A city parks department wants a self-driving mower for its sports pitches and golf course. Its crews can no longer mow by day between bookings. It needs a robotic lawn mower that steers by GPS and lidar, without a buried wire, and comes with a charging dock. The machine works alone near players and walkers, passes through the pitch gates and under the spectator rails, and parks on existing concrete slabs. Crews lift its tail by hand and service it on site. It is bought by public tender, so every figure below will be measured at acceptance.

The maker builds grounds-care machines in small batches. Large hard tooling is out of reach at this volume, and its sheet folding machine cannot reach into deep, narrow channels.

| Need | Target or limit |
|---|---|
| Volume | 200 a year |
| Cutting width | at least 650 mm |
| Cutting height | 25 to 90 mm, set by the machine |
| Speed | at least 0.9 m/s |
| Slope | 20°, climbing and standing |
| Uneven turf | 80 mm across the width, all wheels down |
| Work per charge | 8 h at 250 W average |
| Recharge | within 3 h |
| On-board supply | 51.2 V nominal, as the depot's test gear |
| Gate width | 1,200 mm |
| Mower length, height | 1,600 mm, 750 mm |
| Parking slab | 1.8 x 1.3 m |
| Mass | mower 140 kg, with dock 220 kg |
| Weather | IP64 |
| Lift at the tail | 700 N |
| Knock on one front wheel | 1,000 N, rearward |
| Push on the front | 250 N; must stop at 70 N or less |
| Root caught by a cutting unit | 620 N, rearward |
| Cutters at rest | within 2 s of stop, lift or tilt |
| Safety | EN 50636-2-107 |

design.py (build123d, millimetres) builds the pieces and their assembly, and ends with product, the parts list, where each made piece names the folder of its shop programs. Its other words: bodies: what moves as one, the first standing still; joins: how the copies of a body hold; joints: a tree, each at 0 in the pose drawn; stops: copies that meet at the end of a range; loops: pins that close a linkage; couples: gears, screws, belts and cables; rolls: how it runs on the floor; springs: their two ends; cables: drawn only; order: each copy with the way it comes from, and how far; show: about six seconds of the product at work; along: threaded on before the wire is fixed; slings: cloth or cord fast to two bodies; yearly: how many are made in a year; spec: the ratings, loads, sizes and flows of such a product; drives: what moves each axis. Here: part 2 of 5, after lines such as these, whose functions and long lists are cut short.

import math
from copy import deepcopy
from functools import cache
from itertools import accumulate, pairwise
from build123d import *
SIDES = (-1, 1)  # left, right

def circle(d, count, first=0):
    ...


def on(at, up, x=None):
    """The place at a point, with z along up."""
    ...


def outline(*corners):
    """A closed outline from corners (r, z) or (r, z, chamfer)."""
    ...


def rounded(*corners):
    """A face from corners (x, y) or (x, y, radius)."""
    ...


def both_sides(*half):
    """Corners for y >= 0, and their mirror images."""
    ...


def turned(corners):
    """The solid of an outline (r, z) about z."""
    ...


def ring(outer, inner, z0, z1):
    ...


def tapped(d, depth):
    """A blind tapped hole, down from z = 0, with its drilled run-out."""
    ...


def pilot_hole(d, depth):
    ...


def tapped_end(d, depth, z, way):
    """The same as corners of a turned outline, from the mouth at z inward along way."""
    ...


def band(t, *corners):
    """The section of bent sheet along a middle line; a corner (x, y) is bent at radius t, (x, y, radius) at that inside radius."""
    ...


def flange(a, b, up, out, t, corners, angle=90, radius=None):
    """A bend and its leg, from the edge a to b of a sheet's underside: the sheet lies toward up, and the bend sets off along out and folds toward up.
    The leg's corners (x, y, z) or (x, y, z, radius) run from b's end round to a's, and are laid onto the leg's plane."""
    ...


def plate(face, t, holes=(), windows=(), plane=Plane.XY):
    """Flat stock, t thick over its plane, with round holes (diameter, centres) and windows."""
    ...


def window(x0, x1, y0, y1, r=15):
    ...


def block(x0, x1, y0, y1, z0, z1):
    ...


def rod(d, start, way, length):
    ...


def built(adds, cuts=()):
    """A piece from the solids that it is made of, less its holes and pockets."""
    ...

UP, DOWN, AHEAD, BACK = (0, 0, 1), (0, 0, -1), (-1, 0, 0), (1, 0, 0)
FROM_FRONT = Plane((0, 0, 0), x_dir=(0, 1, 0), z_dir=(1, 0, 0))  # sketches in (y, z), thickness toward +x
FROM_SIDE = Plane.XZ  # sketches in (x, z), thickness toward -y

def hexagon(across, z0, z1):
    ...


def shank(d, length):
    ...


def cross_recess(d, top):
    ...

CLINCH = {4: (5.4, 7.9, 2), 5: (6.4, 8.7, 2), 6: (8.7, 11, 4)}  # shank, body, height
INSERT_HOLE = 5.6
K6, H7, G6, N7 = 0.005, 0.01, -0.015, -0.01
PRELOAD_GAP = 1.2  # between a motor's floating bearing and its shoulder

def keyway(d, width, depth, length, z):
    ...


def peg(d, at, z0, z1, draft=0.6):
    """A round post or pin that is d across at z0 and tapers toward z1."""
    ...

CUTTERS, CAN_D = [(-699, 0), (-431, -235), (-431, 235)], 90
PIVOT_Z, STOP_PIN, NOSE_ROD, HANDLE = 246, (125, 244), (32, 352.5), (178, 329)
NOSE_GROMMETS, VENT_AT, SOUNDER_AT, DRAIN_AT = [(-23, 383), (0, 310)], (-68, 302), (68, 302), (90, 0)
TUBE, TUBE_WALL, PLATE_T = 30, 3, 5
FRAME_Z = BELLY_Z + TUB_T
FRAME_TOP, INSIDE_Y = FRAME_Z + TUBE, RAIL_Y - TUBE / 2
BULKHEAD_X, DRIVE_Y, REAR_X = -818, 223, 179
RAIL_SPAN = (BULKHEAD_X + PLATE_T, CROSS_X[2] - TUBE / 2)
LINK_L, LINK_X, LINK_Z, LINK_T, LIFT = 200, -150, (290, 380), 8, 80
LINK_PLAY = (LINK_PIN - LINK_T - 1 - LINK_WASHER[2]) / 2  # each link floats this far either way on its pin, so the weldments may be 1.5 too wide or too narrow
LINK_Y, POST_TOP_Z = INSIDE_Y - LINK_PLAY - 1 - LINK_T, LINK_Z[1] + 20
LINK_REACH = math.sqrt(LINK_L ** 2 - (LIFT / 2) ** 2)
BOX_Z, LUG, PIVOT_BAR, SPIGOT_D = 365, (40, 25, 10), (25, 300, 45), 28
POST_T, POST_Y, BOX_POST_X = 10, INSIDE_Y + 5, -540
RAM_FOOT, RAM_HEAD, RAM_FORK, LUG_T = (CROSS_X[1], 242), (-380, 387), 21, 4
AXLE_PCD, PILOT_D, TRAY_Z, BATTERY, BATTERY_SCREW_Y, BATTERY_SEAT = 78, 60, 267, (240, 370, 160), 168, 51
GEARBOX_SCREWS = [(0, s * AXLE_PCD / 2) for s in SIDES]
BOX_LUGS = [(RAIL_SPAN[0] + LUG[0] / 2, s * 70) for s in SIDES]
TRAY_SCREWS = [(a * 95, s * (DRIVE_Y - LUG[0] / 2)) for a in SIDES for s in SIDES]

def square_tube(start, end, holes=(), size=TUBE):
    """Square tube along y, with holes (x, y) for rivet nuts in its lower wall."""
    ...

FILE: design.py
def make_battery_tray():  # unscrews through the hatch, and frees the wheel motors
    half = BATTERY[0] / 2 + 6
    with BuildPart() as tray:
        with BuildSketch(Plane.XZ):
            add(band(3, (-half, 24), (-half, 1.5), (half, 1.5), (half, 24)))
        extrude(amount=DRIVE_Y - 6, both=True)
        with BuildSketch():
            add([window(-80, 80, a, b, 25) for a, b in ((-140, -15), (15, 140))])
            with Locations(*TRAY_SCREWS):
                Circle(3)
            with Locations(*((0, s * BATTERY_SCREW_Y) for s in SIDES)):
                Circle(CLINCH[6][0] / 2)
        extrude(amount=3, mode=Mode.SUBTRACT)
    return tray.part


def make_battery():
    l, w, h = BATTERY
    grip = plate(band(10, (-70, h), (-70, h + 24, 8), (70, h + 24, 8), (70, h)), 20, plane=FROM_FRONT.offset(-10))
    return built([plate(window(-l / 2, l / 2, -w / 2, w / 2, 10), h), grip, block(-l / 2 + 6, -l / 2 + 50, 14, 50, h, h + 20)], [rod(d, (0, s * BATTERY_SCREW_Y, z), UP, h) for s in SIDES for d, z in ((6.6, 0), (14, BATTERY_SEAT))])


HANDLE_D, HANDLE_BEND, HANDLE_X = 20, 30, 254


def make_handle():
    with BuildPart() as handle:
        with BuildLine() as path:
            FilletPolyline(*((x, s * HANDLE[0]) for x, s in ((REAR_X + PLATE_T, -1), (HANDLE_X, -1), (HANDLE_X, 1), (REAR_X + PLATE_T, 1))), radius=HANDLE_BEND)
        with BuildSketch(Plane((REAR_X + PLATE_T, -HANDLE[0], 0), z_dir=BACK)):
            Circle(HANDLE_D / 2)
        sweep(path=path.line)
        add([on((REAR_X + PLATE_T, s * HANDLE[0], 0), AHEAD) * tapped(8, 18) for s in SIDES], mode=Mode.SUBTRACT)
    return handle.part


# ---------------------------------------------------------------- charge pins
PIN_AT, HOLDER, WASHER_T = (-1064, 64), 25, 1.6
HOLDER_X, HOLDER_Z = PIN_AT[0] + HOLDER / 2, [NOSE_ROD[1] + s * HOLDER / 2 for s in SIDES]
ROD_L = BULKHEAD_X - HOLDER_X
NOSE_ROD_OUTLINE = outline((8, 0, 0.5), (8, ROD_L, 0.5), *tapped_end(6, 16, ROD_L, -1), *reversed(tapped_end(6, 16, 0, 1)))
# The pin's neck is pressed through the holder and stands proud of it, so that its screw clamps the lead's tag on metal alone
PIN_NECK, PIN_TOP, DOCK_MAGNET = 11, HOLDER + 0.2, (20, 6)
CHARGE_PIN = outline((0, -64), (7, -64, 1.5), (7, 0), (PIN_NECK / 2 + 0.04, 0), (PIN_NECK / 2 + 0.04, PIN_TOP, 0.5), *tapped_end(6, 15, PIN_TOP, -1))
PIN_TAG_Z = HOLDER_Z[0] + PIN_TOP + WASHER_T


def make_nose_rod():
    return turned(NOSE_ROD_OUTLINE)


def make_charge_pin():
    return turned(CHARGE_PIN)


def make_pin_holder():
    return built([block(HOLDER_X - HOLDER, HOLDER_X, -75, 75, *HOLDER_Z)],
                 [*(hole for s in SIDES for hole in (rod(PIN_NECK, (PIN_AT[0], s * PIN_AT[1], HOLDER_Z[0]), UP, HOLDER), rod(6.6, (HOLDER_X, s * NOSE_ROD[0], NOSE_ROD[1]), AHEAD, HOLDER))),
                  on((PIN_AT[0], 0, HOLDER_Z[0]), DOWN) * tapped(4, 13)])


def make_dock_magnet():  # tells the dock that the pins lie on its contacts
    d, h = DOCK_MAGNET
    return turned([(2.25, 0), (d / 2, 0), (d / 2, h), (4.48, h), (2.25, h - 2.23)])


# ---------------------------------------------------------------- wheel drives; z runs outward from the mower's middle
RATIO, MOTOR_D, MOTOR_PCD, BRAKE_PCD, ENCODER_PCD, WHEEL_PCD = 50, 104, 95, 66, 36, 58
BRAKE_Z, BRAKE_PLATE_Z, SHIELD_Z, MOTOR_Z, STACK_Z, GEARBOX_Z = 62, 94, 96, 105, 121, 153
BRAKE_SCREWS = circle(BRAKE_PCD, 3, 30)
HOUSING_Z, HUB_Z, WEB_Z = DRIVE_Y + PLATE_T, 298, 326
ROTOR_BEARINGS, AXLE_BEARINGS, SEAL_Z = (100, 142), (HOUSING_Z, 272), 289
ROTOR_KEYS, AXLE_KEYS = ((10, 3, 1.8, 10, 87), (12, 4, 2.5, 10, 164)), (208, 313)  # shaft, width, depth, length, place
MOTOR_HOUSING = outline((42.52, MOTOR_Z, 0.5), (MOTOR_D / 2, MOTOR_Z, 0.5), (MOTOR_D / 2, GEARBOX_Z, 0.5), (19.98, GEARBOX_Z), (19.98, GEARBOX_Z + 2, 0.5), (13, GEARBOX_Z + 2),
                        (13, 151 + PRELOAD_GAP), (16 + H7, 151 + PRELOAD_GAP), (16 + H7, 142, 0.5), (41, 142), (41, STACK_Z + 13), (42.52, STACK_Z + 13))
END_SHIELD = outline((12, SHIELD_Z), (MOTOR_D / 2, SHIELD_Z, 0.5), (MOTOR_D / 2, MOTOR_Z), (42.48, MOTOR_Z), (42.48, 109, 0.5), (16 + H7, 109, 0.5), (16 + H7, 100), (12, 100))
ROTOR_SHAFT = outline((0, BRAKE_Z - 10), (4, BRAKE_Z - 10, 0.5), (4, BRAKE_Z + 6), (4.99, BRAKE_Z + 6, 0.5), (4.99, 98), (7.5 + K6, 98, 0.5), (7.5 + K6, 109), (10, 109), (10, 119), (25.48, 119, 0.5), (25.48, STACK_Z + 13), (27.5, STACK_Z + 13),
                      (27.5, 136), (10, 136), (10, 142), (7.5 + K6, 142), (7.5 + K6, 152, 0.5), (5.99, 152), (5.99, 172, 0.5), (0, 172))
AXLE_HOUSING = outline((26 + H7, HOUSING_Z - 2, 0.5), (PILOT_D / 2, HOUSING_Z - 2, 0.5), (PILOT_D / 2, HOUSING_Z), (46, HOUSING_Z, 1.5), (46, 248, 1),
                       (33, 248), (33, 296, 1), (26 + H7, 296, 0.5), (26 + H7, 272), (22, 272), (22, 243), (26 + H7, 243))
WHEEL_SHAFT = outline((0, 190), (12.49, 190, 1), (12.49, 226.7), (11.95, 226.7), (11.95, HOUSING_Z), (12.5 + K6, HOUSING_Z), (12.5 + K6, 243), (15.5, 243), (15.5, 272), (12.5 + K6, 272),
                      (12.5 + K6, 329, 1), *tapped_end(10, 26, 329, -1))
SEAL_SLEEVE = outline((12.52, 287), (16.5, 287), (16.5, 288), (17.5, SEAL_Z), (17.5, HUB_Z, 0.3), (12.52, HUB_Z, 0.5))
HUB_WASHER_T = 5
HUB_WASHER = outline((5.25, 0), (16, 0), (16, HUB_WASHER_T, 0.5), (5.25, HUB_WASHER_T))
WHEEL_HUB = outline((12.52, HUB_Z, 0.5), (22, HUB_Z, 0.5), (22, 314), (37.5, 314, 0.5), (37.5, WEB_Z, 0.5), (19.9, WEB_Z), (19.9, 330, 0.5), (12.52, 330))


def make_motor_housing():
    return built([turned(MOTOR_HOUSING)], [*(rod(5.5, (x, y, MOTOR_Z), UP, GEARBOX_Z - MOTOR_Z) for x, y in circle(MOTOR_PCD, 4, 45)), rod(10, (0, 38, 113), (0, 1, 0), 20)])


def make_end_shield():
    return built([turned(END_SHIELD)], [rod(d, (x, y, SHIELD_Z), UP, 13) for d, spots in ((5.5, circle(MOTOR_PCD, 4, 45)), (4, BRAKE_SCREWS)) for x, y in spots])


def make_rotor_shaft():
    return built([turned(ROTOR_SHAFT)], [keyway(*key) for key in ROTOR_KEYS])


def keyed_bore(d, width, rise, z0, z1):
    return [rod(d, (0, 0, z0), UP, z1 - z0), block(0, d / 2 + rise, -width / 2, width / 2, z0, z1)]


def make_gearbox_case():
    body = turned([(12.05, GEARBOX_Z + 2.2), (20, GEARBOX_Z + 2.2), (20, GEARBOX_Z), (MOTOR_D / 2, GEARBOX_Z), (MOTOR_D / 2, 163), (42, 163), (42, 168), (45, 168), (45, DRIVE_Y), (PILOT_D / 2, DRIVE_Y),
                   (PILOT_D / 2, DRIVE_Y + 2), (22.05, DRIVE_Y + 2), (22.05, 186), (31, 186), (31, 175), (15.05, 175), (15.05, 167.9), (12.05, 167.9)])
    return built([body], [*(rod(5, (x, y, GEARBOX_Z), UP, 10) for x, y in circle(MOTOR_PCD, 4, 45)), *(rod(6, (x, y, DRIVE_Y), DOWN, 14) for x, y in circle(AXLE_PCD, 6)),
                          *(rod(5, (x, y, DRIVE_Y), DOWN, 12) for x, y in GEARBOX_SCREWS)])


def make_gearbox_input():
    return built([rod(24, (0, 0, 156), UP, 19), rod(30, (0, 0, 168), UP, 7)], keyed_bore(12, 4, 1.8, 156, 173))


def make_gearbox_output():
    return built([turned([(0, 175.2), (30.5, 175.2), (30.5, 185.8), (22, 185.8), (22, DRIVE_Y + 1), (0, DRIVE_Y + 1)])], keyed_bore(25, 8, 3.3, 188, DRIVE_Y + 1))


def make_brake_body():
    """Its hand release stands under a window of the battery's tray, and latches, so that a dead mower can be pushed; the lever is drawn at rest, in one with the body"""
    z = BRAKE_Z
    posts = [rod(7, (x, y, z + 26), UP, BRAKE_PLATE_Z - z - 26) for x, y in BRAKE_SCREWS]
    coil = turned([(7, z), (38, z), (38, z + 21.8), (37, z + 21.8), (37, z + 22.3), (38, z + 22.3), (38, z + 26.3), (9.5, z + 26.3), (9.5, z + 17.8), (7, z + 17.8)])
    lever = [ring(83, 78, z + 12, z + 20) & block(-42, 42, -4, 42, 0, 100), *(rod(6, (s * 37, 0, z + 16), (s, 0, 0), 5) for s in SIDES), rod(6, (0, 40, z + 16), (0, 1, 0), 8), rod(14, (0, 47, z + 16), (0, 1, 0), 10)]
    return built([coil, *posts, *lever], [*(rod(4.3, (x, y, z), UP, 32) for x, y in BRAKE_SCREWS), *(rod(3, (x, y, z), UP, 6) for x, y in circle(ENCODER_PCD, 2))])


def make_brake_disc():
    return built([rod(56, (0, 0, BRAKE_PLATE_Z - 0.1), DOWN, 5.5), rod(18, (0, 0, BRAKE_PLATE_Z - 0.1), DOWN, 13.9)], keyed_bore(10, 3, 1.4, BRAKE_PLATE_Z - 14, BRAKE_PLATE_Z))


def make_brake_plate():  # the disc's second friction face, of hardened steel
    return plate(Circle(38), SHIELD_Z - BRAKE_PLATE_Z, [(26, [(0, 0)]), (4.3, BRAKE_SCREWS)], plane=Plane.XY.offset(BRAKE_PLATE_Z))


SET_SCREW = (0, -12, BRAKE_Z - 5.5)  # the encoder disc's, reached through a hole in the case


def make_encoder():
    return built([rod(44, (0, 0, BRAKE_Z), DOWN, 16), block(-7, 7, 18, 28, BRAKE_Z - 12, BRAKE_Z - 3)],
                 [rod(26, (0, 0, BRAKE_Z), DOWN, 11), rod(4, SET_SCREW, (0, -1, 0), 12), *(rod(3.4, (x, y, BRAKE_Z), DOWN, 16) for x, y in circle(ENCODER_PCD, 2))])


def make_encoder_disc():
    return built([ring(24, 8.04, BRAKE_Z - 9, BRAKE_Z - 2)], [rod(3, SET_SCREW, (0, 1, 0), 10)])


def make_axle_housing():
    clear = [rod(10, (x, y, HOUSING_Z), UP, 6) for x, y in GEARBOX_SCREWS]  # over the heads of the screws that hold the gearbox
    return built([turned(AXLE_HOUSING)], [*(rod(6.6, (x, y, HOUSING_Z), UP, 20) for x, y in circle(AXLE_PCD, 6)), *clear])


def make_wheel_shaft():
    return built([turned(WHEEL_SHAFT)], [keyway(25, 8, 4, 25, z) for z in AXLE_KEYS])


def make_seal_sleeve():
    return turned(SEAL_SLEEVE)


def make_shaft_seal():
    return turned([(17.5, 0), (26, 0), (26, 7), (24, 7), (24, 2), (20, 2), (20, 6), (17.5, 6)])


def make_o_ring(d, cord):
    return built([Solid.make_torus((d + cord) / 2, cord / 2)])


def make_hub_washer():
    return turned(HUB_WASHER)


def make_wheel_hub():
    return built([turned(WHEEL_HUB)], [block(0, 15.8, -4, 4, HUB_Z, 330), *(rod(8, (x, y, 314), UP, 12) for x, y in circle(WHEEL_PCD, 6))])


RIM_R, RIM_Z, RIM_WALL, DISH_Z, SPOKES, CAP_HOOKS = 185, (257, 357), 4, 338, 6, (0, 180)
TYRE_R, LUG_H, LUGS = 200, 6, 25
RIM_TAPER = 1  # on the radius, over the rim's width
RIB_Z = 304  # the edge of the ribs behind the dish, which carry the side load on a slope


def spoke(inset):
    """The raised ribs of the wheel's face."""
    with BuildPart() as rib:
        for z, grow in ((DISH_Z - 6, 10), (354 - inset, 0.42 * inset)):
            g = grow - 1.08 * inset
            with BuildSketch(Plane.XY.offset(z)):
                add(rounded(*both_sides((98 - g, 17 + g, 10 + g), (173, 33 + g))))
        loft(ruled=True)
    return [rib.part.rotate(Axis.Z, 360 * k / SPOKES) for k in range(SPOKES)]


def rim_pins():
    """Holes in the web, which the mould's pins form."""
    slots = [block(38.1, 42.3, -6, 6, WEB_Z, WEB_Z + RIM_WALL).rotate(Axis.Z, a) for a in CAP_HOOKS]
    return [*slots, peg(40.1, (0, 0), WEB_Z, WEB_Z + RIM_WALL), *(peg(9, at, WEB_Z, WEB_Z + RIM_WALL) for at in circle(WHEEL_PCD, 6))]


def make_rim():
    (inner, outer), w, lip = RIM_Z, RIM_WALL, RIM_R - RIM_TAPER
    with BuildPart() as rim:
        add(turned([(0, inner), (RIM_R, inner), (lip, outer - 1), (lip - 1, outer), (178, outer, 3), (137, DISH_Z, 6), (49, DISH_Z), (48.5, 356), (45, 356), (44.5, WEB_Z + w), (0, WEB_Z + w)]))
        add(spoke(0))
        room = turned([(0, inner), (RIM_R - w, inner), (lip - w, outer - w), (179, outer - w), (138, DISH_Z - w, 10), (48.8, DISH_Z - w), (48.4, WEB_Z), (0, WEB_Z)])
        rib = plate(rounded((-1.1, RIB_Z), (1.1, RIB_Z), (1.6, outer), (-1.6, outer)), RIM_R - 46, plane=FROM_FRONT.offset(46))
        ribs = [turned([(45.2, RIB_Z), (48, RIB_Z), (48.4, WEB_Z), (44.8, WEB_Z)]), *(rib.rotate(Axis.Z, 360 * (k + 0.5) / SPOKES) for k in range(SPOKES))]
        add(room.fuse(*spoke(w)).cut(*ribs), mode=Mode.SUBTRACT)
        add(rim_pins(), mode=Mode.SUBTRACT)
    return rim.part


def make_clamp_ring():
    return plate(Circle(37.5), 3, [(41, [(0, 0)]), (9, circle(WHEEL_PCD, 6))])


CAP_RIM, BARB_Z = 356, WEB_Z - 0.55  # the barb's back is a ramp of 60 degrees, which lets go when the cap is prised


def make_hub_cap():
    hook = rounded((38.2, 360), (43, 360), (43, CAP_RIM), (42, CAP_RIM), (42, BARB_Z + 0.6), (43.1, BARB_Z), (41.4, WEB_Z - 4), (39.3, WEB_Z - 4))
    arm = plate(hook, 14, plane=FROM_SIDE.offset(-7)) & plate(rounded((-6.2, 360), (-5.6, WEB_Z - 4), (5.6, WEB_Z - 4), (6.2, 360)), 50, plane=FROM_FRONT)
    disc = turned([(0, 361.5), (47.9, 361, 2.5), (48, CAP_RIM), (45.6, CAP_RIM), (45.4, 358.5), (0, 359)])
    return built([disc, *(arm.rotate(Axis.Z, a) for a in CAP_HOOKS)])


TYRE_W = RIM_Z[1] - RIM_Z[0]


def tyre_seat():
    return turned([(0, -TYRE_W / 2), (RIM_R, -TYRE_W / 2), (RIM_R - RIM_TAPER, TYRE_W / 2), (0, TYRE_W / 2)])


def make_tyre():
    row, top = TYRE_W / 3, TYRE_R + LUG_H
    with BuildPart() as tyre:
        Cylinder(TYRE_R, TYRE_W)
        for k in (-1, 0, 1):  # three rows of lugs, each a third of a pitch on
            with BuildSketch(Plane.XY.offset(k * row - row / 2)):
                with PolarLocations(0, LUGS, -90 - k * 120 / LUGS):
                    add(rounded(*both_sides((TYRE_R - 1, 8), (top, 4))))
            extrude(amount=row)
        add(tyre_seat(), mode=Mode.SUBTRACT)
    return tyre.part


# ---------------------------------------------------------------- front axle and casters
BEAM_X, BEAM, BEAM_Z, CASTER_Y, TRAIL, CASTER_R, CASTER_W = -872, 40, 198, 365, 82, 79, 80
BEAM_TOP, SLEEVE_D, SLEEVE_Z, STEM_BEARINGS = BEAM_Z + BEAM / 2, 58, (172, 250), (172, 223)
BEAM_END, SLEEVE_SEAT = CASTER_Y - 21, 47 + 2 * N7
FORK_T, FORK_TOP, FORK_HALF, FORK_PLATE_T = 4, 168, 47, 8
STEM_FOOT, CAP_GROOVE = FORK_TOP - FORK_T - FORK_PLATE_T, (43.8, 245.2, 247.9)  # the groove's diameter, and its flanks
# Each greased stem slides in its bearings: when the nose is lifted it drops onto its circlip, out of reach of the sensor in the cap
STEM_D, STEM_DROP, STEM_TOP, LIFT_SENSOR, SENSOR_Z = 25, 6, 245, (28, 16, 5.5), 246.5
STEM_CLIP, STEM_R, CAP_R = STEM_BEARINGS[1] + 12 + STEM_DROP, STEM_D / 2 + G6, SLEEVE_SEAT / 2 + 0.04
STEM = outline((0, STEM_FOOT), (STEM_D / 2 - 0.1, STEM_FOOT, 0.5), (STEM_D / 2 - 0.1, FORK_TOP), (15.5, FORK_TOP), (15.5, 172), (STEM_R, 172), (STEM_R, STEM_CLIP), (11.95, STEM_CLIP), (11.95, STEM_CLIP + 1.3),
               (STEM_R, STEM_CLIP + 1.3), (STEM_R, STEM_TOP, 0.7), (0, STEM_TOP))
CAP_ROOF, CAP_LEAD_Z = SENSOR_Z + LIFT_SENSOR[2], 252
SLEEVE_CAP = outline((0, CAP_ROOF), (18, CAP_ROOF), (18, 243), (CAP_R, 243, 0.7), (CAP_R, CAP_GROOVE[1]), *((CAP_GROOVE[0] / 2, z) for z in CAP_GROOVE[1:]), (CAP_R, CAP_GROOVE[2]), (CAP_R, 250), (28, 250), (28, 255, 1), (0, 255))
PIVOT_D, PIVOT_BUSH, PIVOT_X, PIVOT_BLOCK = 30, (34, 26, 42, 2), (-912, -842), (50, 50)  # the bush's outside, length, flange and its thickness; the block's ends, width and height
BAR_BACK, SPIGOT_L = RAIL_SPAN[0] + PIVOT_BAR[0], PLATE_T + PIVOT_BAR[0] - 0.5
PIVOT_SHOULDER, PIVOT_L = (BULKHEAD_X - x - s * (PIVOT_BUSH[3] + 0.2) for x, s in zip(PIVOT_X[::-1], (1, -1)))
PIVOT_PIN = outline((SPIGOT_D / 2 - 0.02, -SPIGOT_L, 1), (SPIGOT_D / 2 - 0.02, 0), (18, 0), (18, PIVOT_SHOULDER, 0.5), (PIVOT_D / 2 - 0.02, PIVOT_SHOULDER), (PIVOT_D / 2 - 0.02, PIVOT_L, 1),
                    *tapped_end(10, 22, PIVOT_L, -1), *reversed(tapped_end(10, 22, -SPIGOT_L, 1)))
STOP_PIN_OUTLINE = outline((14, 0, 0.5), (14, 31, 1), (7, 31), (7, 84, 1), (0, 84), *reversed(tapped_end(8, 18, 0, 1)))
ROCK = math.degrees(math.asin((PIVOT_Z - BEAM_TOP - 7) / math.hypot(STOP_PIN[0], PIVOT_Z - STOP_PIN[1])) - math.atan2(PIVOT_Z - STOP_PIN[1], STOP_PIN[0]))
HUB_R, HUB_HALF, HUB_WALL, HUB_SCREWS, HUB_BEARING, HUB_SEAT = 66, 38, 3, circle(92, 4, 45), 28, 27.92
INNER_SPACER = outline((6.1, -HUB_BEARING), (8.3, -HUB_BEARING), (8.3, HUB_BEARING), (6.1, HUB_BEARING))
OUTER_SPACER = outline((6.1, HUB_BEARING + 8), (8.3, HUB_BEARING + 8), (8.3, FORK_HALF - FORK_T), (6.1, FORK_HALF - FORK_T))


def make_beam():
    return built([square_tube(-BEAM_END, BEAM_END, size=BEAM)], [rod(SLEEVE_D, (0, s * CASTER_Y, -BEAM), UP, 2 * BEAM) for s in SIDES])


def make_gusset():
    with BuildSketch() as edge:
        Circle(40)
        Polygon((-38.6, -10), (-16, -100), (16, -100), (38.6, -10), align=None)
    return plate(edge.sketch, 3, [(SLEEVE_D + 0.2, [(0, 0)])])


def make_pivot_block():
    (x0, x1), (w, h), foot = (x - BEAM_X for x in PIVOT_X), PIVOT_BLOCK, BEAM_TOP - PIVOT_Z
    return built([block(x0, x1, -w / 2, w / 2, foot, foot + h)], [rod(PIVOT_BUSH[0], (x0, 0, 0), BACK, x1 - x0)])


def make_pivot_pin():
    return turned(PIVOT_PIN)


def make_stop_pin():
    return turned(STOP_PIN_OUTLINE)


def sleeve_outline(stock=0):
    """The bearing seats are turned with stock, and bored once the sleeve is welded to the beam."""
    (z0, z1), r, lead = SLEEVE_Z, SLEEVE_SEAT / 2 - stock, 0.5 + stock
    return outline((r, z0, lead), (SLEEVE_D / 2, z0, 0.5), (SLEEVE_D / 2, z1, 0.5), (r, z1, lead), (r, STEM_BEARINGS[1]), (20.5, STEM_BEARINGS[1]), (20.5, z0 + 12), (r, z0 + 12))


def make_sleeve():
    return turned(sleeve_outline())


def make_sleeve_cap():
    return built([turned(SLEEVE_CAP)], [on((SLEEVE_D / 2, 0, CAP_LEAD_Z), BACK) * pilot_hole(3, 13)])  # the sensor's lead is potted in this hole


def make_lift_sensor():
    l, w, h = LIFT_SENSOR
    return plate(RectangleRounded(l, w, 2), h, plane=Plane.XY.offset(SENSOR_Z))


def make_stem():
    return turned(STEM)


def fork_half(side):
    """The fork is too deep for the brake, and is welded from two halves."""
    half, mid = FORK_HALF - FORK_T / 2, FORK_TOP - FORK_T / 2
    with BuildPart() as fork:
        with BuildSketch(FROM_FRONT):
            add(band(FORK_T, (side * half, 0), (side * half, mid), (0, mid)))
        extrude(amount=150, both=True)
        with BuildSketch(FROM_SIDE):
            add(rounded((-41, FORK_TOP), (-41, 152, 10), (TRAIL - 10, CASTER_R - 50, 30), (TRAIL + 48, CASTER_R + 4, 28), (42, 140, 12), (42, FORK_TOP)))
            with Locations((TRAIL, CASTER_R)):
                Circle(6.25, mode=Mode.SUBTRACT)
            with Locations((-10, 141), (32, 138)):
                Circle(2.5, mode=Mode.SUBTRACT)
        extrude(amount=FORK_HALF, both=True, mode=Mode.INTERSECT)
        add(rod(STEM_D, (0, 0, FORK_TOP), DOWN, FORK_T), mode=Mode.SUBTRACT)
    return fork.part


def make_left_fork():
    return fork_half(-1)


def make_right_fork():
    return fork_half(1)


def make_fork_plate():  # doubles the fork's top round the stem
    return plate(RectangleRounded(72, 76, 6), FORK_PLATE_T, [(STEM_D, [(0, 0)])])


def caster_hub_pins():
    """Each pocket ends in a hexagon, which holds a nut or passes a screw's head."""
    pin = turned([(0, 0), (2.25, 0), (2.25, 7), (5, 7), (5.35, HUB_HALF), (0, HUB_HALF)]) + hexagon(7.2, 4, 7)
    return [pin.moved(Pos(x, y)) for x, y in HUB_SCREWS]

def make_caster_hub(stock=0):
    """Half a wheel centre, open toward the middle plane z = 0; its flange holds the tyre. The bearing seat is moulded with stock, and bored."""
    w, face = HUB_WALL, HUB_HALF - HUB_WALL
    with BuildPart() as hub:
        add(turned([(11, HUB_BEARING), (HUB_SEAT / 2 - stock, HUB_BEARING), (HUB_SEAT / 2 - stock / 2, HUB_HALF), (HUB_R, HUB_HALF, 1), (HUB_R, face), (60, face), (59.6, 0), (57.4, 0), (57, face), (17.3, face), (17.1, HUB_BEARING - w), (11, HUB_BEARING - w)]))
        add([turned([(0, 0), (7.1, 0), (7.8, face), (0, face)]).moved(Pos(x, y)) for x, y in HUB_SCREWS])
        add(caster_hub_pins(), mode=Mode.SUBTRACT)
    return hub.part


def caster_seat():
    face = HUB_HALF - HUB_WALL
    return turned([(0, -CASTER_W / 2), (HUB_R, -CASTER_W / 2), (HUB_R, -face), (60, -face), (59.6, 0), (60, face), (HUB_R, face), (HUB_R, CASTER_W / 2), (0, CASTER_W / 2)])


def make_caster_tyre():
    half, blocks = CASTER_W / 2, 18
    with BuildPart() as tyre:
        add(turned([(0, -half), (CASTER_R, -half, 10), (CASTER_R, half, 10), (0, half)]))
        add([ring(2 * CASTER_R + 2, 2 * CASTER_R - 5, z - 1.5, z + 1.5) for z in (-20, 0, 20)], mode=Mode.SUBTRACT)
        for row, z in enumerate((-half, -20, 0, 20)):  # cross grooves, staggered from row to row
            with BuildSketch(Plane.XY.offset(z)):
                with PolarLocations(0, blocks, (row + 0.5) * 180 / blocks):
                    add(rounded(*both_sides((CASTER_R - 2.2, 1.2), (CASTER_R + 1, 3.6))))
            extrude(amount=20, mode=Mode.SUBTRACT)
        add(caster_seat(), mode=Mode.SUBTRACT)
    return tyre.part


def make_inner_spacer():
    return turned(INNER_SPACER)


def make_outer_spacer():
    return turned(OUTER_SPACER)


def make_axle_bolt():  # ISO 4017 M12 x 110
    return built([hexagon(18, 0, 7.5), turned([(0, 0), (6, 0), *shank(12, 110)])])


# ---------------------------------------------------------------- bumper: it swivels on two sprung sliders, so that a knock on either tip pushes that side back alone
# It is the last sense, not the brake: lidar and camera slow the mower to 0.2 m/s before it nears anything.
BUMPER_TOP, BUMPER_T, BUMPER_H, BUMPER_REAR, BUMPER_TRAVEL = 207, 3, 30, -996, 20
BUMPER_TIP, BUMPER_APEX, BUMPER_R, BUMPER_SCREW = (-1031, 438), -1213, 1068, (-1056, 144)
ARM, ARM_Y, ARM_Z, ARM_X, ARM_HOLES = (25, 20), 158, 190, (-1000, BEAM_X - BEAM / 2), (-951, -899)
NOTCH, FACE_SCREW_ANGLE = ((BUMPER_REAR - 2 * BUMPER_T, 112, 10), (-1042, 62, 25)), 15
FACE_TIP, FACE_APEX = (BUMPER_TIP[0] + 0.1, BUMPER_TIP[1] - 2), (BUMPER_APEX + 1.9, 0)  # on the strip's middle line
BOW_X = FACE_APEX[0] + (BUMPER_R + BUMPER_T / 2) * math.dist(FACE_TIP, FACE_APEX) / FACE_TIP[1]  # the centre of its bow
FACE_SCREWS = [Pos(BOW_X, 0, ARM_Z) * Rot(0, 0, -s * FACE_SCREW_ANGLE) * on((-BUMPER_R - BUMPER_T, 0, 0), AHEAD, UP) for s in SIDES]
GUIDE_L, SPRING_POCKET, MAGNET_Y, REED_X, REED_SCREWS, CLIP_AT = 70, 22, 16, (-999, -976), (-994.5, -980.5), (-950, 6)
BUMPER_COLLAR_H = BUMPER_T + 1.7
BUMPER_COLLAR = outline((3.1, 0), (4.5, 0), (4.5, BUMPER_T + 0.5), (7, BUMPER_T + 0.5), (7, BUMPER_COLLAR_H), (3.1, BUMPER_COLLAR_H))
SLIDER = (ARM_X[0] - GUIDE_L, ARM_X[0] - BUMPER_TRAVEL, BUMPER_TOP - BUMPER_T - 25, BUMPER_TOP - BUMPER_T)  # x from, to; z from, to
SLIDER_Y = (BUMPER_SCREW[1] - 9 - ARM_Y, ARM[0] / 2 - 0.5)
BUMPER_SPRING = {"wire": 1.3, "outer": 15, "active_coils": 8, "free_length": 54, "fitted_length": BUMPER_TRAVEL + SPRING_POCKET}


def make_arm():
    (x0, x1), (w, h) = ARM_X, ARM
    return built([block(x0, x1, -w / 2, w / 2, -h / 2, h / 2)], [on((x0, 0, 0), AHEAD) * tapped(8, 16), *(on((x, -w / 2, z), (0, -1, 0)) * tapped(3, 5) for x, z in (*((x, 0) for x in REED_SCREWS), CLIP_AT)),
                                                                *(on((x, w / 2, 0), (0, 1, 0)) * tapped(5, 8) for x in ARM_HOLES)])


def make_strut():
    foot = ARM_Z + ARM[1] / 2
    return plate(rounded((ARM_X[1] - 56, foot), (ARM_X[1], foot), (ARM_X[1], BEAM_TOP - 4), (ARM_X[1] - 12, BEAM_TOP - 4), (ARM_X[1] - 56, foot + 3)), PLATE_T, plane=FROM_SIDE.offset(-PLATE_T / 2))


def slider(side):
    """The block under the bumper that rides on a guide; y = 0 is the guide's axis."""
    x0, x1, z0, z1 = SLIDER
    inner, outer = (side * y for y in SLIDER_Y)
    return built([block(x0, x1, min(inner, outer), max(inner, outer), z0, z1)],
                 [rod(10.1, (x0, 0, ARM_Z), BACK, x1 - x0), rod(16.5, (x1, 0, ARM_Z), AHEAD, SPRING_POCKET), rod(10.2, (x1, -side * MAGNET_Y, ARM_Z), AHEAD, 3),
                  on((x1 - 3, -side * MAGNET_Y, ARM_Z), BACK) * tapped(3, 9), Pos(BUMPER_SCREW[0], side * (BUMPER_SCREW[1] - ARM_Y), z1) * tapped(6, 17)])


def make_left_slider():
    return slider(-1)


def make_right_slider():
    return slider(1)


def make_bumper_spring():
    return ring(BUMPER_SPRING["outer"], BUMPER_SPRING["outer"] - 2 * BUMPER_SPRING["wire"], 0, BUMPER_SPRING["fitted_length"])


def make_bumper_collar():  # takes the screw's load, and leaves the bumper free to swivel
    return turned(BUMPER_COLLAR)


def make_reed_switch():  # opens when the slider has brought its magnet half way, and so does a broken lead
    return built([block(*REED_X, 0, 6, -7, 7)], [rod(3.4, (x, 0, 0), (0, 1, 0), 6) for x in REED_SCREWS])


def make_magnet():
    return turned([(1.7, -3), (5, -3), (5, 0), (3.36, 0), (1.7, -1.66)])


def make_lead_clip():  # origin on its screw, the lead along x
    y = -CLIP_AT[1]
    return built([rod(6, (-3, y, 3), BACK, 6), block(-3, 3, y, 3.5, 0, 2)], [rod(3, (-3, y, 3), BACK, 6), rod(3.2, (0, 0, 0), UP, 2)])


def make_bumper_top():
    t, (tip_x, tip_y), root = BUMPER_T, BUMPER_TIP, BUMPER_REAR - 2 * BUMPER_T
    low, near, far = BUMPER_TOP - BUMPER_H, 205, 405
    edge = rounded((BUMPER_APEX, 0, BUMPER_R + t), *both_sides((tip_x, tip_y, 8 + t), (root, 424), *NOTCH))
    lips = [solid for s in SIDES for solid in flange((root, s * near, BUMPER_TOP), (root, s * far, BUMPER_TOP), DOWN, BACK, t, [(0, s * far, low), (0, s * near, low)])]
    x, y = BUMPER_SCREW
    return built([plate(edge, t, [(9.4, [(x, -y)])], [Pos(x, y) * SlotCenterToCenter(4, 9.4, rotation=90)], Plane.XY.offset(BUMPER_TOP - t)), *lips])


def bumper_strip(*corners):
    return plate(band(BUMPER_T, *corners), BUMPER_H - BUMPER_T, plane=Plane.XY.offset(BUMPER_TOP - BUMPER_H))


def face_blank():
    half = ((BUMPER_REAR - 8, 423.2), (*FACE_TIP, 8))
    return bumper_strip(*both_sides(*half, (*FACE_APEX, BUMPER_R)))


def make_bumper_face():
    return built([face_blank()], [place * rod(4.5, (0, 0, 1), DOWN, BUMPER_T + 2) for place in FACE_SCREWS])


def make_bumper_back():  # lines the notch in the top
    (x0, y0, _), (x1, y1, r) = NOTCH
    return bumper_strip(*both_sides((x0 - 6, y0 - 4), (x1 - 2, y1 + 1, r)))


# ---------------------------------------------------------------- deck, drawn fully up
CARRIER_Z, CUT_Z, CHEEK_T, LUG_Y, TIE_AT = 305, 100, 8, LINK_Y - 1 - LINK_PLAY, 28
WING_HALF, WING_BOX, CARRIER_TUBE_X = 50, (47, 28, 3, 186), -455  # the box on each wing: half width, height, wall, and where its roof ends
DECK_PIN_X, DECK_PIN_Z = LINK_X - LINK_REACH, [z + LIFT / 2 for z in LINK_Z]
LINK_ANGLE = math.degrees(math.asin(LIFT / 2 / LINK_L))
TIE_SCREWS, SHIELD_SCREWS, DISC_SCREWS, COVER_SPOTS = circle(75, 3, 90), circle(80, 4, 45), circle(34, 4, 45), circle(104, 12)
RAM_CLOSED, RAM_LENGTH = 155, math.dist(RAM_FOOT, RAM_HEAD)
RAM_TRAVEL = RAM_LENGTH - math.dist(RAM_FOOT, (RAM_HEAD[0], RAM_HEAD[1] - LIFT))
CUTTER_BEARINGS, CUTTER_STACK, CAN_Z, SHIELD_FOOT, DISC_Z, LEAD_AT = (123, 161), 142, 168, 120, CUT_Z + 1.2, (0, -25)
CUTTER_TOP, CAN_TOP_Z, CAN_PILOT, DECK_GLAND_Z = 174, CARRIER_Z - 6, 48, 292
# The can's top closes the cutter unit on the bench and spaces its tie rods; its pilot enters the carrier ahead of them.
CAN_TOP = outline((10.25, DECK_GLAND_Z - 5), (CAN_PILOT / 2, DECK_GLAND_Z - 5, 0.5), (CAN_PILOT / 2, CAN_TOP_Z - 6), (41.8, CAN_TOP_Z - 6, 1), (41.8, CAN_TOP_Z), (CAN_D / 2, CAN_TOP_Z), (CAN_D / 2, CARRIER_Z, 2),
                  (CAN_PILOT / 2, CARRIER_Z), (CAN_PILOT / 2, CARRIER_Z + 18, 2), (20, CARRIER_Z + 18, 0.5), (20, DECK_GLAND_Z), (10.25, DECK_GLAND_Z))
CUFF_Z, BELLOWS_R, BELLOWS_T, FOLDS = (291, 302), (53, 64), 0.8, 5
CUTTER_HOUSING = outline((35.02, 128, 0.5), (CAN_D / 2, 128, 0.5), (CAN_D / 2, CAN_Z), (41.6, CAN_Z), (41.6, CUTTER_TOP, 1), (13, CUTTER_TOP), (13, 170 + PRELOAD_GAP), (16 + H7, 170 + PRELOAD_GAP),
                         (16 + H7, 161, 0.5), (33.5, 161), (33.5, 152), (35.02, 152))
CUTTER_SHIELD = outline((11, SHIELD_FOOT), (CAN_D / 2, SHIELD_FOOT, 0.5), (CAN_D / 2, 128), (34.98, 128), (34.98, 132, 0.5), (16 + H7, 132, 0.5), (16 + H7, 123), (11, 123))
SPINDLE = outline((5.99, 102.5, 0.5), (5.99, 123.5), (7.5 + K6, 123.5, 0.5), (7.5 + K6, 132), (10, 132), (10, 140), (19.98, 140, 0.5), (19.98, 152), (22, 152), (22, 154), (10, 154), (10, 161),
                  (7.5 + K6, 161), (7.5 + K6, 170, 0.5), (0, 170), *reversed(tapped_end(5, 12, 102.5, 1)))
DISC_HUB = outline((6.01, 101.5), (10.9, 101.5, 0.5), (10.9, DISC_Z + 3), (23, DISC_Z + 3, 0.5), (23, 116, 0.5), (10, 116), (10, 123), (6.01, 123, 0.3))
SPINDLE_KEY = (12, 4, 2.5, 10, 114)
DISC_R, BLADE_R, BLADES, BLADE, BLADE_HOLES, COVER_Z = 115, 108, 6, (33, 18, 0.8), 11, 91
GUARD_T, GUARD_Y, GUARD_HALF, GUARD_FOOT = 3, 141, 112, 92


def make_link():
    return plate(Pos(-LINK_L / 2, 0) * SlotCenterToCenter(LINK_L, 26), LINK_T, [(12, [(0, 0), (-LINK_L, 0)])], plane=FROM_SIDE.offset(-LINK_T / 2))


def make_link_tube():
    return square_tube(-LINK_Y, LINK_Y, size=20)


def make_carrier():
    front, rear, (side_x, side_y) = CUTTERS[0][0], DECK_PIN_X, CUTTERS[2]
    edge = rounded(*both_sides((front - 48, 36, 30), (front - 4, LUG_Y, 20), (-505, LUG_Y, 20), (side_x - WING_HALF, 125, 40), (side_x - WING_HALF, side_y + 48, 10), (side_x + WING_HALF, side_y + 48, 10),
                               (side_x + WING_HALF, LUG_Y, 8), (rear + 18, LUG_Y, 4), (rear + 18, 50, 10), (-364, 30, 10)))
    holes = [(6, [(x + u, y + v) for x, y in CUTTERS for u, v in TIE_SCREWS]), (CAN_PILOT + 0.4, CUTTERS)]
    return plate(edge, PLATE_T, holes, [window(-640, -475, -48, 48, 28)])


def make_wing_box():
    """Welded on a wing of the carrier, it closes a box against twisting; its walls run on past the motor as ribs."""
    (half, h, t, roof), end = WING_BOX, CUTTERS[2][1] + 36
    with BuildPart() as box:
        with BuildSketch(FROM_SIDE.offset(-LUG_Y)):
            add(band(t, (t / 2 - half, 0), (t / 2 - half, h - t / 2), (half - t / 2, h - t / 2), (half - t / 2, 0)))
        extrude(amount=LUG_Y - end)
        add(block(-half, half, roof, end, h - 2 * t - 2, h), mode=Mode.SUBTRACT)
    return box.part


def make_carrier_tube():  # leads the wings' load from cheek to cheek
    return square_tube(CHEEK_T - LUG_Y, LUG_Y - CHEEK_T)


def make_deck_cheek():
    foot, top, x = CARRIER_Z + PLATE_T, DECK_PIN_Z[1] + 16, DECK_PIN_X
    edge = rounded((-690, foot), (x + 16, foot), (x + 16, top, 15), (x - 20, top, 15), (-470, foot + 28, 60), (-690, foot + 10))
    return plate(edge, CHEEK_T, [(8, [(x, z) for z in DECK_PIN_Z]), (24, [RAM_HEAD, (-410, 340)])], plane=FROM_SIDE.offset(-CHEEK_T / 2))


def make_ram_foot():
    x, z = RAM_FOOT
    return plate(rounded((x - 10, FRAME_TOP), (x + 10, FRAME_TOP), (x + 10, z + 10, 9.9), (x - 10, z + 10, 9.9)), LUG_T, [(6.2, [RAM_FOOT])], plane=FROM_SIDE.offset(-LUG_T / 2))


def make_ram_lug():
    """The actuator's pin pushes on the top of the slot, and the deck is free to ride up."""
    (x, z), foot = RAM_HEAD, CARRIER_Z + PLATE_T
    edge = rounded((x - 48, foot), (x - 6, foot), (x + 22, z - 8, 10), (x - 4, z + 20, 11))
    return plate(edge, LUG_T, windows=[Pos(x + 4, z - 4) * SlotCenterToCenter(8 * math.sqrt(2), 6.2, rotation=-45)], plane=FROM_SIDE.offset(-LUG_T / 2))


def make_ram_body():  # origin on the rear pin, the rod along z
    gears = plate(Pos(-19, 0) * SlotCenterToCenter(38, 44), 30, plane=Plane.XY.offset(12))
    eye = plate(rounded((-10, 12), (-10, -10, 9.9), (10, -10, 9.9), (10, 12)), 20, [(6.4, [(0, 0)])], plane=FROM_SIDE.offset(-10))
    return built([gears, eye, rod(33, (0, 0, 42), UP, 88), rod(38, (-38, 0, 42), UP, 58)], [rod(20.1, (0, 0, 44), UP, 90)])


def make_ram_rod():  # origin on the front pin
    return built([rod(20, (0, 0, 10), DOWN, 118)], [rod(6.4, (0, -10, 0), (0, 1, 0), 20)])


def make_can():
    return ring(CAN_D, CAN_D - 6, CAN_Z, CAN_TOP_Z)


def make_can_top():
    return built([turned(CAN_TOP)], [rod(5.2, (x, y, CARRIER_Z), DOWN, 12) for x, y in TIE_SCREWS])


def make_bellows():
    """Closes the belly round a motor can without rubbing on it: its flange is bonded to the tub, and its cuff is stretched over the can and clamped."""
    (inner, outer), t, foot, neck = BELLOWS_R, BELLOWS_T, FRAME_Z + 2, CAN_D / 2
    pitch = (CUFF_Z[0] - foot) / FOLDS
    folds = [(outer if k % 2 else inner, foot + k * pitch / 2) for k in range(1, 2 * FOLDS)]
    return turned([(inner + 2, FRAME_Z), (outer + 4, FRAME_Z), (outer + 4, foot), (inner + 2 + t, foot), *folds, (neck + t, CUFF_Z[0]), (neck + t, CUFF_Z[1]), (neck - 0.1, CUFF_Z[1]), (neck - 0.1, CUFF_Z[0]),
                   *((r - t, z) for r, z in reversed(folds)), (inner + 2, foot)])


def make_bellows_clamp():
    r, z0, z1 = CAN_D / 2 + BELLOWS_T, CUFF_Z[0] + 1.5, CUFF_Z[1] - 0.5
    return built([ring(2 * r + 1.4, 2 * r, z0, z1), block(-r - 9, -r - 0.3, -9, 9, z0, z1), rod(7, (-r - 5, -14, (z0 + z1) / 2), (0, 1, 0), 28)])


def make_cutter_housing():
    return built([turned(CUTTER_HOUSING)], [*(Pos(x, y, CUTTER_TOP) * tapped(5, 15.5) for x, y in TIE_SCREWS), *(on((x, y, 128), DOWN) * tapped(4, 12) for x, y in SHIELD_SCREWS), rod(10, (*LEAD_AT, 161), UP, CUTTER_TOP - 161)])


def make_cutter_shield():
    return built([turned(CUTTER_SHIELD)], [rod(4.5, (x, y, SHIELD_FOOT), UP, 8) for x, y in SHIELD_SCREWS])


def make_spindle():
    return built([turned(SPINDLE)], [keyway(*SPINDLE_KEY)])


def make_disc_hub():
    return built([turned(DISC_HUB)], [block(0, 7.8, -2, 2, 101, 123), *(rod(4, (x, y, DISC_Z), UP, 116 - DISC_Z) for x, y in DISC_SCREWS)])


def disc_pins():
    """Holes of the disc that the mould's pins form, all from below."""
    return [*(rod(INSERT_HOLE, (x, y, DISC_Z), UP, 9) for x, y in circle(2 * BLADE_R, BLADES)), *(rod(2.9, (x, y, COVER_Z + 6.5), UP, DISC_Z + 3 - COVER_Z) for x, y in COVER_SPOTS[::3]),
            *(rod(4.5, (x, y, DISC_Z), UP, 3) for x, y in DISC_SCREWS), rod(22, (0, 0, DISC_Z), UP, 3)]


def make_disc():
    top, post = DISC_Z + 3, lambda x, y, r, z0, z1: turned([(0, z0), (r, z0), (r - 0.15, z1), (0, z1)]).moved(Pos(x, y))
    with BuildPart() as disc:
        add(turned([(0, DISC_Z), (DISC_R, DISC_Z), (DISC_R, top), (DISC_R - 0.1, top + 3), (DISC_R - 2.2, top + 3), (DISC_R - 2.3, top), (0, top)]))
        add([post(x, y, 4.9, top, DISC_Z + 9) for x, y in circle(2 * BLADE_R, BLADES)])
        add([post(x, y, 4, z0, z1) for x, y in COVER_SPOTS[::3] for z0, z1 in ((top, top + 6.5), (DISC_Z, COVER_Z + 6.5))])
        add([block(28, BLADE_R - 4, -1, 1, top, top + 3).rotate(Axis.Z, 360 * k / BLADES) for k in range(BLADES)])
        add(disc_pins(), mode=Mode.SUBTRACT)
    return disc.part


def cover_pins():
    return [rod(3.8, (x, y, COVER_Z + 4), UP, 2.5) for x, y in COVER_SPOTS[::3]]


def make_disc_cover():
    z, r = COVER_Z, DISC_R - 2
    cup = lambda x, y, r0, z0, z1: turned([(0, z0), (r0, z0), (r0 - 0.6, z1), (0, z1)]).moved(Pos(x, y))
    with BuildPart() as cover:
        add(turned([(0, z), (r - 14, z, 20), (r, z + 4.5), (r, z + 6.3), (r - 2.5, z + 6.3), (r - 14.4, z + 2.5, 17.5), (0, z + 2.5)]))
        add([cup(x, y, 9, z + 2, z + 6.5) for x, y in COVER_SPOTS])
        add([*(cup(x, y, 7, z, z + 4) for x, y in COVER_SPOTS), *cover_pins()], mode=Mode.SUBTRACT)
    return cover.part


CUT_CIRCLE, BLADE_BEVEL = 260, 20  # the bevel is ground along both long edges


def blade_blank():
    tip = CUT_CIRCLE / 2 - BLADE_R
    return plate(window(tip - BLADE[0], tip, -BLADE[1] / 2, BLADE[1] / 2, 0.5), BLADE[2], [(6.2, [(0, 0), (BLADE_HOLES, 0)])])


def make_blade():
    half, run = BLADE[1] / 2, BLADE[2] / math.tan(math.radians(BLADE_BEVEL))
    edges = [plate(rounded((s * half, 0), (s * half, BLADE[2]), (s * (half - run), BLADE[2])), 80, plane=FROM_FRONT.offset(-40)) for s in SIDES]
    return built([blade_blank()], edges)


def make_blade_screw():  # M4 with a shoulder 6 x 1.2, on which the blade swings
    return built([turned([(0, 3.2), (4.5, 3.2, 1), (4.5, 1.2), (3, 1.2), (3, 0), (2, 0), *shank(4, 7)])], cross_recess(4, 3.2))


def make_guard():
    t, top, root = GUARD_T, SHIELD_FOOT, GUARD_Y - 2 * GUARD_T
    edge = rounded((-42, 19, 4), (-16, 19), (-10, 27, 4), (10, 27, 4), (16, 19), (42, 19, 4), (62, 78, 20), (GUARD_HALF, root - 6), (GUARD_HALF, root), (-GUARD_HALF, root), (-GUARD_HALF, root - 6), (-62, 78, 20))
    lights = [rounded((s * 58, 92, 3), (s * 92, 126, 3), (s * 58, 126, 3)) for s in SIDES]
    wall = flange((-GUARD_HALF, root, top), (GUARD_HALF, root, top), DOWN, (0, 1, 0), t, [(GUARD_HALF, 0, GUARD_FOOT, 2), (-GUARD_HALF, 0, GUARD_FOOT, 2)])
    return built([plate(edge, t, [(4.5, SHIELD_SCREWS[:2])], lights, Plane.XY.offset(top - t)), *wall])


# ---------------------------------------------------------------- electronics, all
BOX_X, BOX_HALF, BOX_H, BOX_T, BOARD_T, BOARD_Z = (-805, -465), 170, 55, 2, 1.6, BOX_Z + 10
BOX_FLOOR, BOX_TOP = BOX_Z + BOX_T, BOX_Z + BOX_H
DRIVER_SIZE, CONTROLLER_SIZE = (100, 60), (100, 130)
DRIVERS, CONTROLLER_AT = [(-548, 64 * k) for k in range(-2, 3)], (-658, -95)
DRIVER_PLUGS = {"plus": (-43, 8), "minus": (-43, -8), "motor": (43, 3.5), "bus in": (-33, -25), "bus out": (-19, -25), "hall": (1, -25), "encoder": (17, -25), "brake": (30, -25)}
CONTROLLER_PLUGS = {"left bumper": (-34, -58), "right bumper": (-23, -58), "stop": (-9, -58), "rain": (5, -58), "keypad": (26, -58), "supply": (-31, 58), "receiver": (-11, 58), "contactor": (4, 58),
                    "actuator": (24, 58), "computer": (-44, 22), "bus": (44, -22), "battery": (44, -6), "tail": (44, 8), "charge": (-44, 38),
                    "left lift": (-44, -42), "right lift": (-44, -29), "sounder": (-44, -17)}
corner_holes = lambda size: [(a * (size[0] / 2 - 4.5), b * (size[1] / 2 - 4.5)) for a in SIDES for b in SIDES]
BOARD_POSTS = [(x + u, y + v) for (x, y), size in (*((at, DRIVER_SIZE) for at in DRIVERS), (CONTROLLER_AT, CONTROLLER_SIZE)) for u, v in corner_holes(size)]
# Bought modules: centre, then length, width and height; each has two ears along y.
MODULES = {"computer": ((-750, -92), (66, 110, 36)), "receiver": ((-750, 26), (60, 70, 22)), "converter": ((-750, 118), (60, 62, 30)), "contactor": ((-655, 118), (48, 52, 42)), "fuse": ((-655, 36), (26, 52, 24)),
           "diode": ((-694, 28), (24, 44, 16)), "precharge": ((-622, 32), (24, 44, 16))}
DOCK_MODULES = {"dock contactor": ((-95, 145), (52, 56, 44)), "dock fuse": ((-95, 80), (30, 56, 26))}  # on the back wall of the dock's post, at (y, z), lower than the docked bumper
MODULE_SCREWS = [(x, y + s * (size[1] / 2 + 6)) for (x, y), size in MODULES.values() for s in SIDES]
DOCK_MODULE_SCREWS = [(y + s * (size[1] / 2 + 6), z) for (y, z), size in DOCK_MODULES.values() for s in SIDES]
BOX_SCREWS = BOX_LUGS + [(BOX_POST_X, s * POST_Y) for s in SIDES]
LID_X, LID_Y, LID_SCREWS = (-755, -475), BOX_HALF + 22, [(x, s * (BOX_HALF + 15)) for x in (-735, -495) for s in SIDES]
PORT_Z = BOX_Z + 30
ACTUATOR_PORT, BATTERY_PORT, FRONT_PORT, KEYPAD_PORT, STOP_PORT, TOWER_PORT, DISC_PORT = -24, 20, -712, -672, -632, -700, -620  # y in the rear wall, x in the side walls
rear_port = lambda y: on((BOX_X[1], y, PORT_Z), BACK, UP)
side_port = lambda x, s: on((x, s * BOX_HALF, PORT_Z), (0, s, 0), UP)
PORTS = [*map(rear_port, (DRIVERS[1][1], ACTUATOR_PORT, DRIVERS[3][1])), on((BOX_X[0] + BOX_T, *NOSE_GROMMETS[0]), BACK, UP), *(side_port(x, -1) for x in (FRONT_PORT, KEYPAD_PORT, STOP_PORT)), side_port(DISC_PORT, 1)]  # M20
WIDE_PORTS = [*map(rear_port, (DRIVERS[0][1], BATTERY_PORT, DRIVERS[4][1])), side_port(TOWER_PORT, 1)]  # M25


def make_box():
    (x0, x1), t, h = BOX_X, BOX_T, BOX_HALF
    a, b, root, mid = x0 + 2 * t, x1 - 2 * t, h - 2 * t, t / 2
    with BuildPart() as box:
        with BuildSketch(FROM_FRONT.offset(a + 1)):
            add(band(t, (-LID_Y, BOX_TOP - mid), (mid - h, BOX_TOP - mid), (mid - h, BOX_Z + mid), (h - mid, BOX_Z + mid), (h - mid, BOX_TOP - mid), (LID_Y, BOX_TOP - mid)))
        extrude(amount=b - a - 2)
        add([block(x0, LID_X[0], s * h - 40, s * h + 40, BOX_TOP - 2 * t - 2, BOX_TOP) for s in SIDES], mode=Mode.SUBTRACT)
        add(block(a, b, 1 - root, root - 1, BOX_Z, BOX_FLOOR))
        for x, way in ((a, AHEAD), (b, BACK)):
            add(flange((x, 1 - root, BOX_Z), (x, root - 1, BOX_Z), UP, way, t, [(x, root - 1, BOX_TOP), (x, 1 - root, BOX_TOP)]))
        add([*(rod(d, (x, y, BOX_Z), UP, t) for d, spots in ((4.2, BOARD_POSTS), (CLINCH[4][0], MODULE_SCREWS), (5.5, BOX_SCREWS)) for x, y in spots), *(rod(CLINCH[4][0], (x, y, BOX_TOP), DOWN, t) for x, y in LID_SCREWS),
             *(port * rod(d, (0, 0, 0), DOWN, t) for d, ports in ((20.5, PORTS), (25.5, WIDE_PORTS)) for port in ports)], mode=Mode.SUBTRACT)
    return box.part


def make_lid():
    return plate(rounded(*both_sides((BOX_X[0], BOX_HALF, 4), (LID_X[0] - 20, BOX_HALF), (LID_X[0], LID_Y, 4), (BOX_X[1], LID_Y, 4))), BOX_T, [(4.5, LID_SCREWS)])


def board(size):
    return plate(RectangleRounded(*size, 2), BOARD_T, [(3.2, corner_holes(size))])


def make_driver_board():
    return board(DRIVER_SIZE)


def make_controller_board():
    return board(CONTROLLER_SIZE)


def make_module(name):
    l, w, h = (MODULES | DOCK_MODULES)[name][1]
    fins = [block(x - 1.5, x + 1.5, -w, w, h - 8, h) for x in range(-24, 25, 6)] if name in ("computer", "converter") else []
    studs = [rod(8, (0, s * w / 4, h - 6), UP, 6) for s in SIDES] if name in ("contactor", "fuse", "diode") else []
    body = plate(RectangleRounded(l, w, 3), h - 6 * bool(studs))
    return built([body, plate(RectangleRounded(16, w + 24, 3), 3), *studs], [*fins, *(rod(4.5, (0, s * (w / 2 + 6), 0), UP, 3) for s in SIDES)])


# ---------------------------------------------------------------- dock
FLOOR_X, FLOOR_HALF, FLOOR_Z, FLOOR_T = (-2210, -907), 562, 15, 3
BAR_H, LONG_BAR, END_BAR, BAR_Y = FLOOR_Z - FLOOR_T, 20, 40, (340, FLOOR_HALF - 10)
TREAD, TEAR = 34, (18, 3, 1.2)  # pitch of the tread pattern; length, width and height of a tear
FLOOR_WINDOW = both_sides((-1927, 162, 12), (-1539, 162, 12), (-1250, 44, 12))
TONGUE_X, TONGUE_HALF, RAMP_X, RIB_Y = -930, 203, (-903, -687), (340, FLOOR_HALF - 5)
TONGUE_SCREWS = [(-918, s * 150) for s in SIDES]
RAMP_SLOPE = math.degrees(math.atan2(BAR_H, RAMP_X[1] - RAMP_X[0]))
RAMP_L = math.hypot(BAR_H, RAMP_X[1] - RAMP_X[0])
GUIDE_D, GUIDE_WALL, GUIDE_BEND, GUIDE_PATH = 56, 2, 150, [(-1864, 281), (-1642, 281), (-1246, 112)]
WEDGE_X, WEDGE_HALF, WEDGE_TOP, STOP_X, STOP_HALF, STOP_H, DOCK_T = (-1232, -985), (122, 30), 80, -1906, 46, 100, 2
POST_X, POST_HALF, POST_TOP, FOOT_T, FOOT_BAR = (FLOOR_X[0], -2153), 160, 400, 6, (45, 380)
FOOT_SCREWS = [(x, s * 135) for x in (-2137,) for s in SIDES] + [(-2160, s * (POST_HALF + 15)) for s in SIDES]
SHELF_Z, SHELF_T, MOUNTS, HEAD_Z, HEAD_HALF, HEAD_X = 262, 3, (-2120, -2030), (285, 333), 54, (-2150, -2000)
GROOVE_Y, GROOVE_Z, SOCKET_AT, SHELF_GLAND, SHADE_RIB_Y, SHADE_RIB_T = 46, (293, 326), (100, 60), (-2190, 80), 108, 6
CONTACT_Z, CONTACT_T, CONTACT_SCREWS = 312, 0.5, [(-2032, s * 6) for s in SIDES]
# Each lead is bolted to its contact with a nut, apart from the screws that hold the contact. Once the casters touch the stops, the switch lies under the rim of the mower's magnet,
# where the field runs along its reed
TERMINAL_X, DOCK_SWITCH_X, DOCK_SWITCH_Y = -2012, -2101, -11
DOCK_SWITCH_SCREWS = [(DOCK_SWITCH_X, DOCK_SWITCH_Y + x - sum(REED_X) / 2) for x in REED_SCREWS]


def tears(x0, x1, clear):
    """Where the tears of the tread stand: (x, y, angle)."""
    columns, rows = int((x1 - x0 - 30) / TREAD * 2), int((FLOOR_HALF - 14) / TREAD * 2)
    start = (x0 + x1) / 2 - columns * TREAD / 4
    return [(x, y, 45 - 90 * (i % 2)) for i in range(columns + 1) for j in range(-rows, rows + 1) if (i + j) % 2 == 0 and clear(x := start + i * TREAD / 2, y := j * TREAD / 2)]


def off_line(x, y, a, b):
    """How far (x, y) lies from the stretch a to b."""
    (ax, ay), (bx, by) = a[:2], b[:2]
    f = min(max(((x - ax) * (bx - ax) + (y - ay) * (by - ay)) / math.dist(a[:2], b[:2]) ** 2, 0), 1)
    return math.dist((x, y), (ax + f * (bx - ax), ay + f * (by - ay)))


def floor_clear(x, y):
    """False where something stands on the floor, or it is cut away."""
    y = abs(y)
    hole = FLOOR_WINDOW[0][0] - 16 < x < WEDGE_X[0] and y < min(178, 62 + (FLOOR_WINDOW[2][0] - x) * 0.41)
    wedge = WEDGE_X[0] - 14 < x < WEDGE_X[1] + 14 and y < WEDGE_HALF[0] + 16 - (x - WEDGE_X[0]) * 0.37
    stop = STOP_X - 134 < x < STOP_X + 14 and abs(y - CASTER_Y) < STOP_HALF + 13
    guide = min(off_line(x, y, a, b) for a, b in zip(GUIDE_PATH, GUIDE_PATH[1:])) < 23
    return not (hole or wedge or stop or guide or x < -2106 and y < POST_HALF + 42 or x > TONGUE_X - 18 and y < TONGUE_HALF + 20)


FLOOR_EDGE = both_sides((FLOOR_X[0], FLOOR_HALF), (FLOOR_X[1], FLOOR_HALF), (FLOOR_X[1], TONGUE_HALF + 4), (TONGUE_X - 3, TONGUE_HALF + 4))
RAMP_EDGE = both_sides((0, FLOOR_HALF), (RAMP_L, FLOOR_HALF))
FLOOR_TEARS, RAMP_TEARS = tears(*FLOOR_X, floor_clear), tears(0, RAMP_L, lambda x, y: True)


def tread_plate(blank, spots):
    """Rolled tread plate. The shop stocks none, and embosses a tear at each spot of a plain blank"""
    l, w, h = TEAR
    foot, crest = (Wire.make_polygon([(a * (l / 2 + g), b * (w / 2 + g), z) for a, b in ((-1, -1), (1, -1), (1, 1), (-1, 1))]) for g, z in ((h, 0), (0, h)))
    tear = Shell(Solid.make_loft([foot, crest], ruled=True).faces().sort_by(Axis.Z)[1:])
    under, *edges, top = blank.faces().sort_by(Axis.Z)
    faces = list(edges)
    for side, z in ((under, 0), (top, FLOOR_T)):
        places = [Pos(x, y, z) * Rot(0, 0, a) for x, y, a in spots]
        faces += [Face(side.outer_wire(), [*side.inner_wires(), *(p * foot for p in places)]), *(face for p in places for face in (p * tear).faces())]
    return Part([Solid(Shell(faces))])


def make_floor():
    return tread_plate(plate(rounded(*FLOOR_EDGE), FLOOR_T, [(6.6, FOOT_SCREWS)], [rounded(*FLOOR_WINDOW)]), FLOOR_TEARS)


def make_ramp():
    return tread_plate(plate(rounded(*RAMP_EDGE), FLOOR_T), RAMP_TEARS)


def make_long_bar():
    return built([block(FLOOR_X[0] + END_BAR, FLOOR_X[1] - END_BAR, -LONG_BAR / 2, LONG_BAR / 2, 0, BAR_H)])


def make_end_bar():
    return built([block(-END_BAR / 2, END_BAR / 2, -FLOOR_HALF, FLOOR_HALF, 0, BAR_H)], [rod(6, (x - FLOOR_X[1] + END_BAR / 2, y, 0), UP, BAR_H) for x, y in TONGUE_SCREWS])


def make_foot_bar():  # under the floor, for the post's screws
    (w, l), x = FOOT_BAR, FLOOR_X[0] + END_BAR
    return built([block(x, x + w, -l / 2, l / 2, 0, BAR_H)], [rod(6, (u, v, 0), UP, BAR_H) for u, v in FOOT_SCREWS])
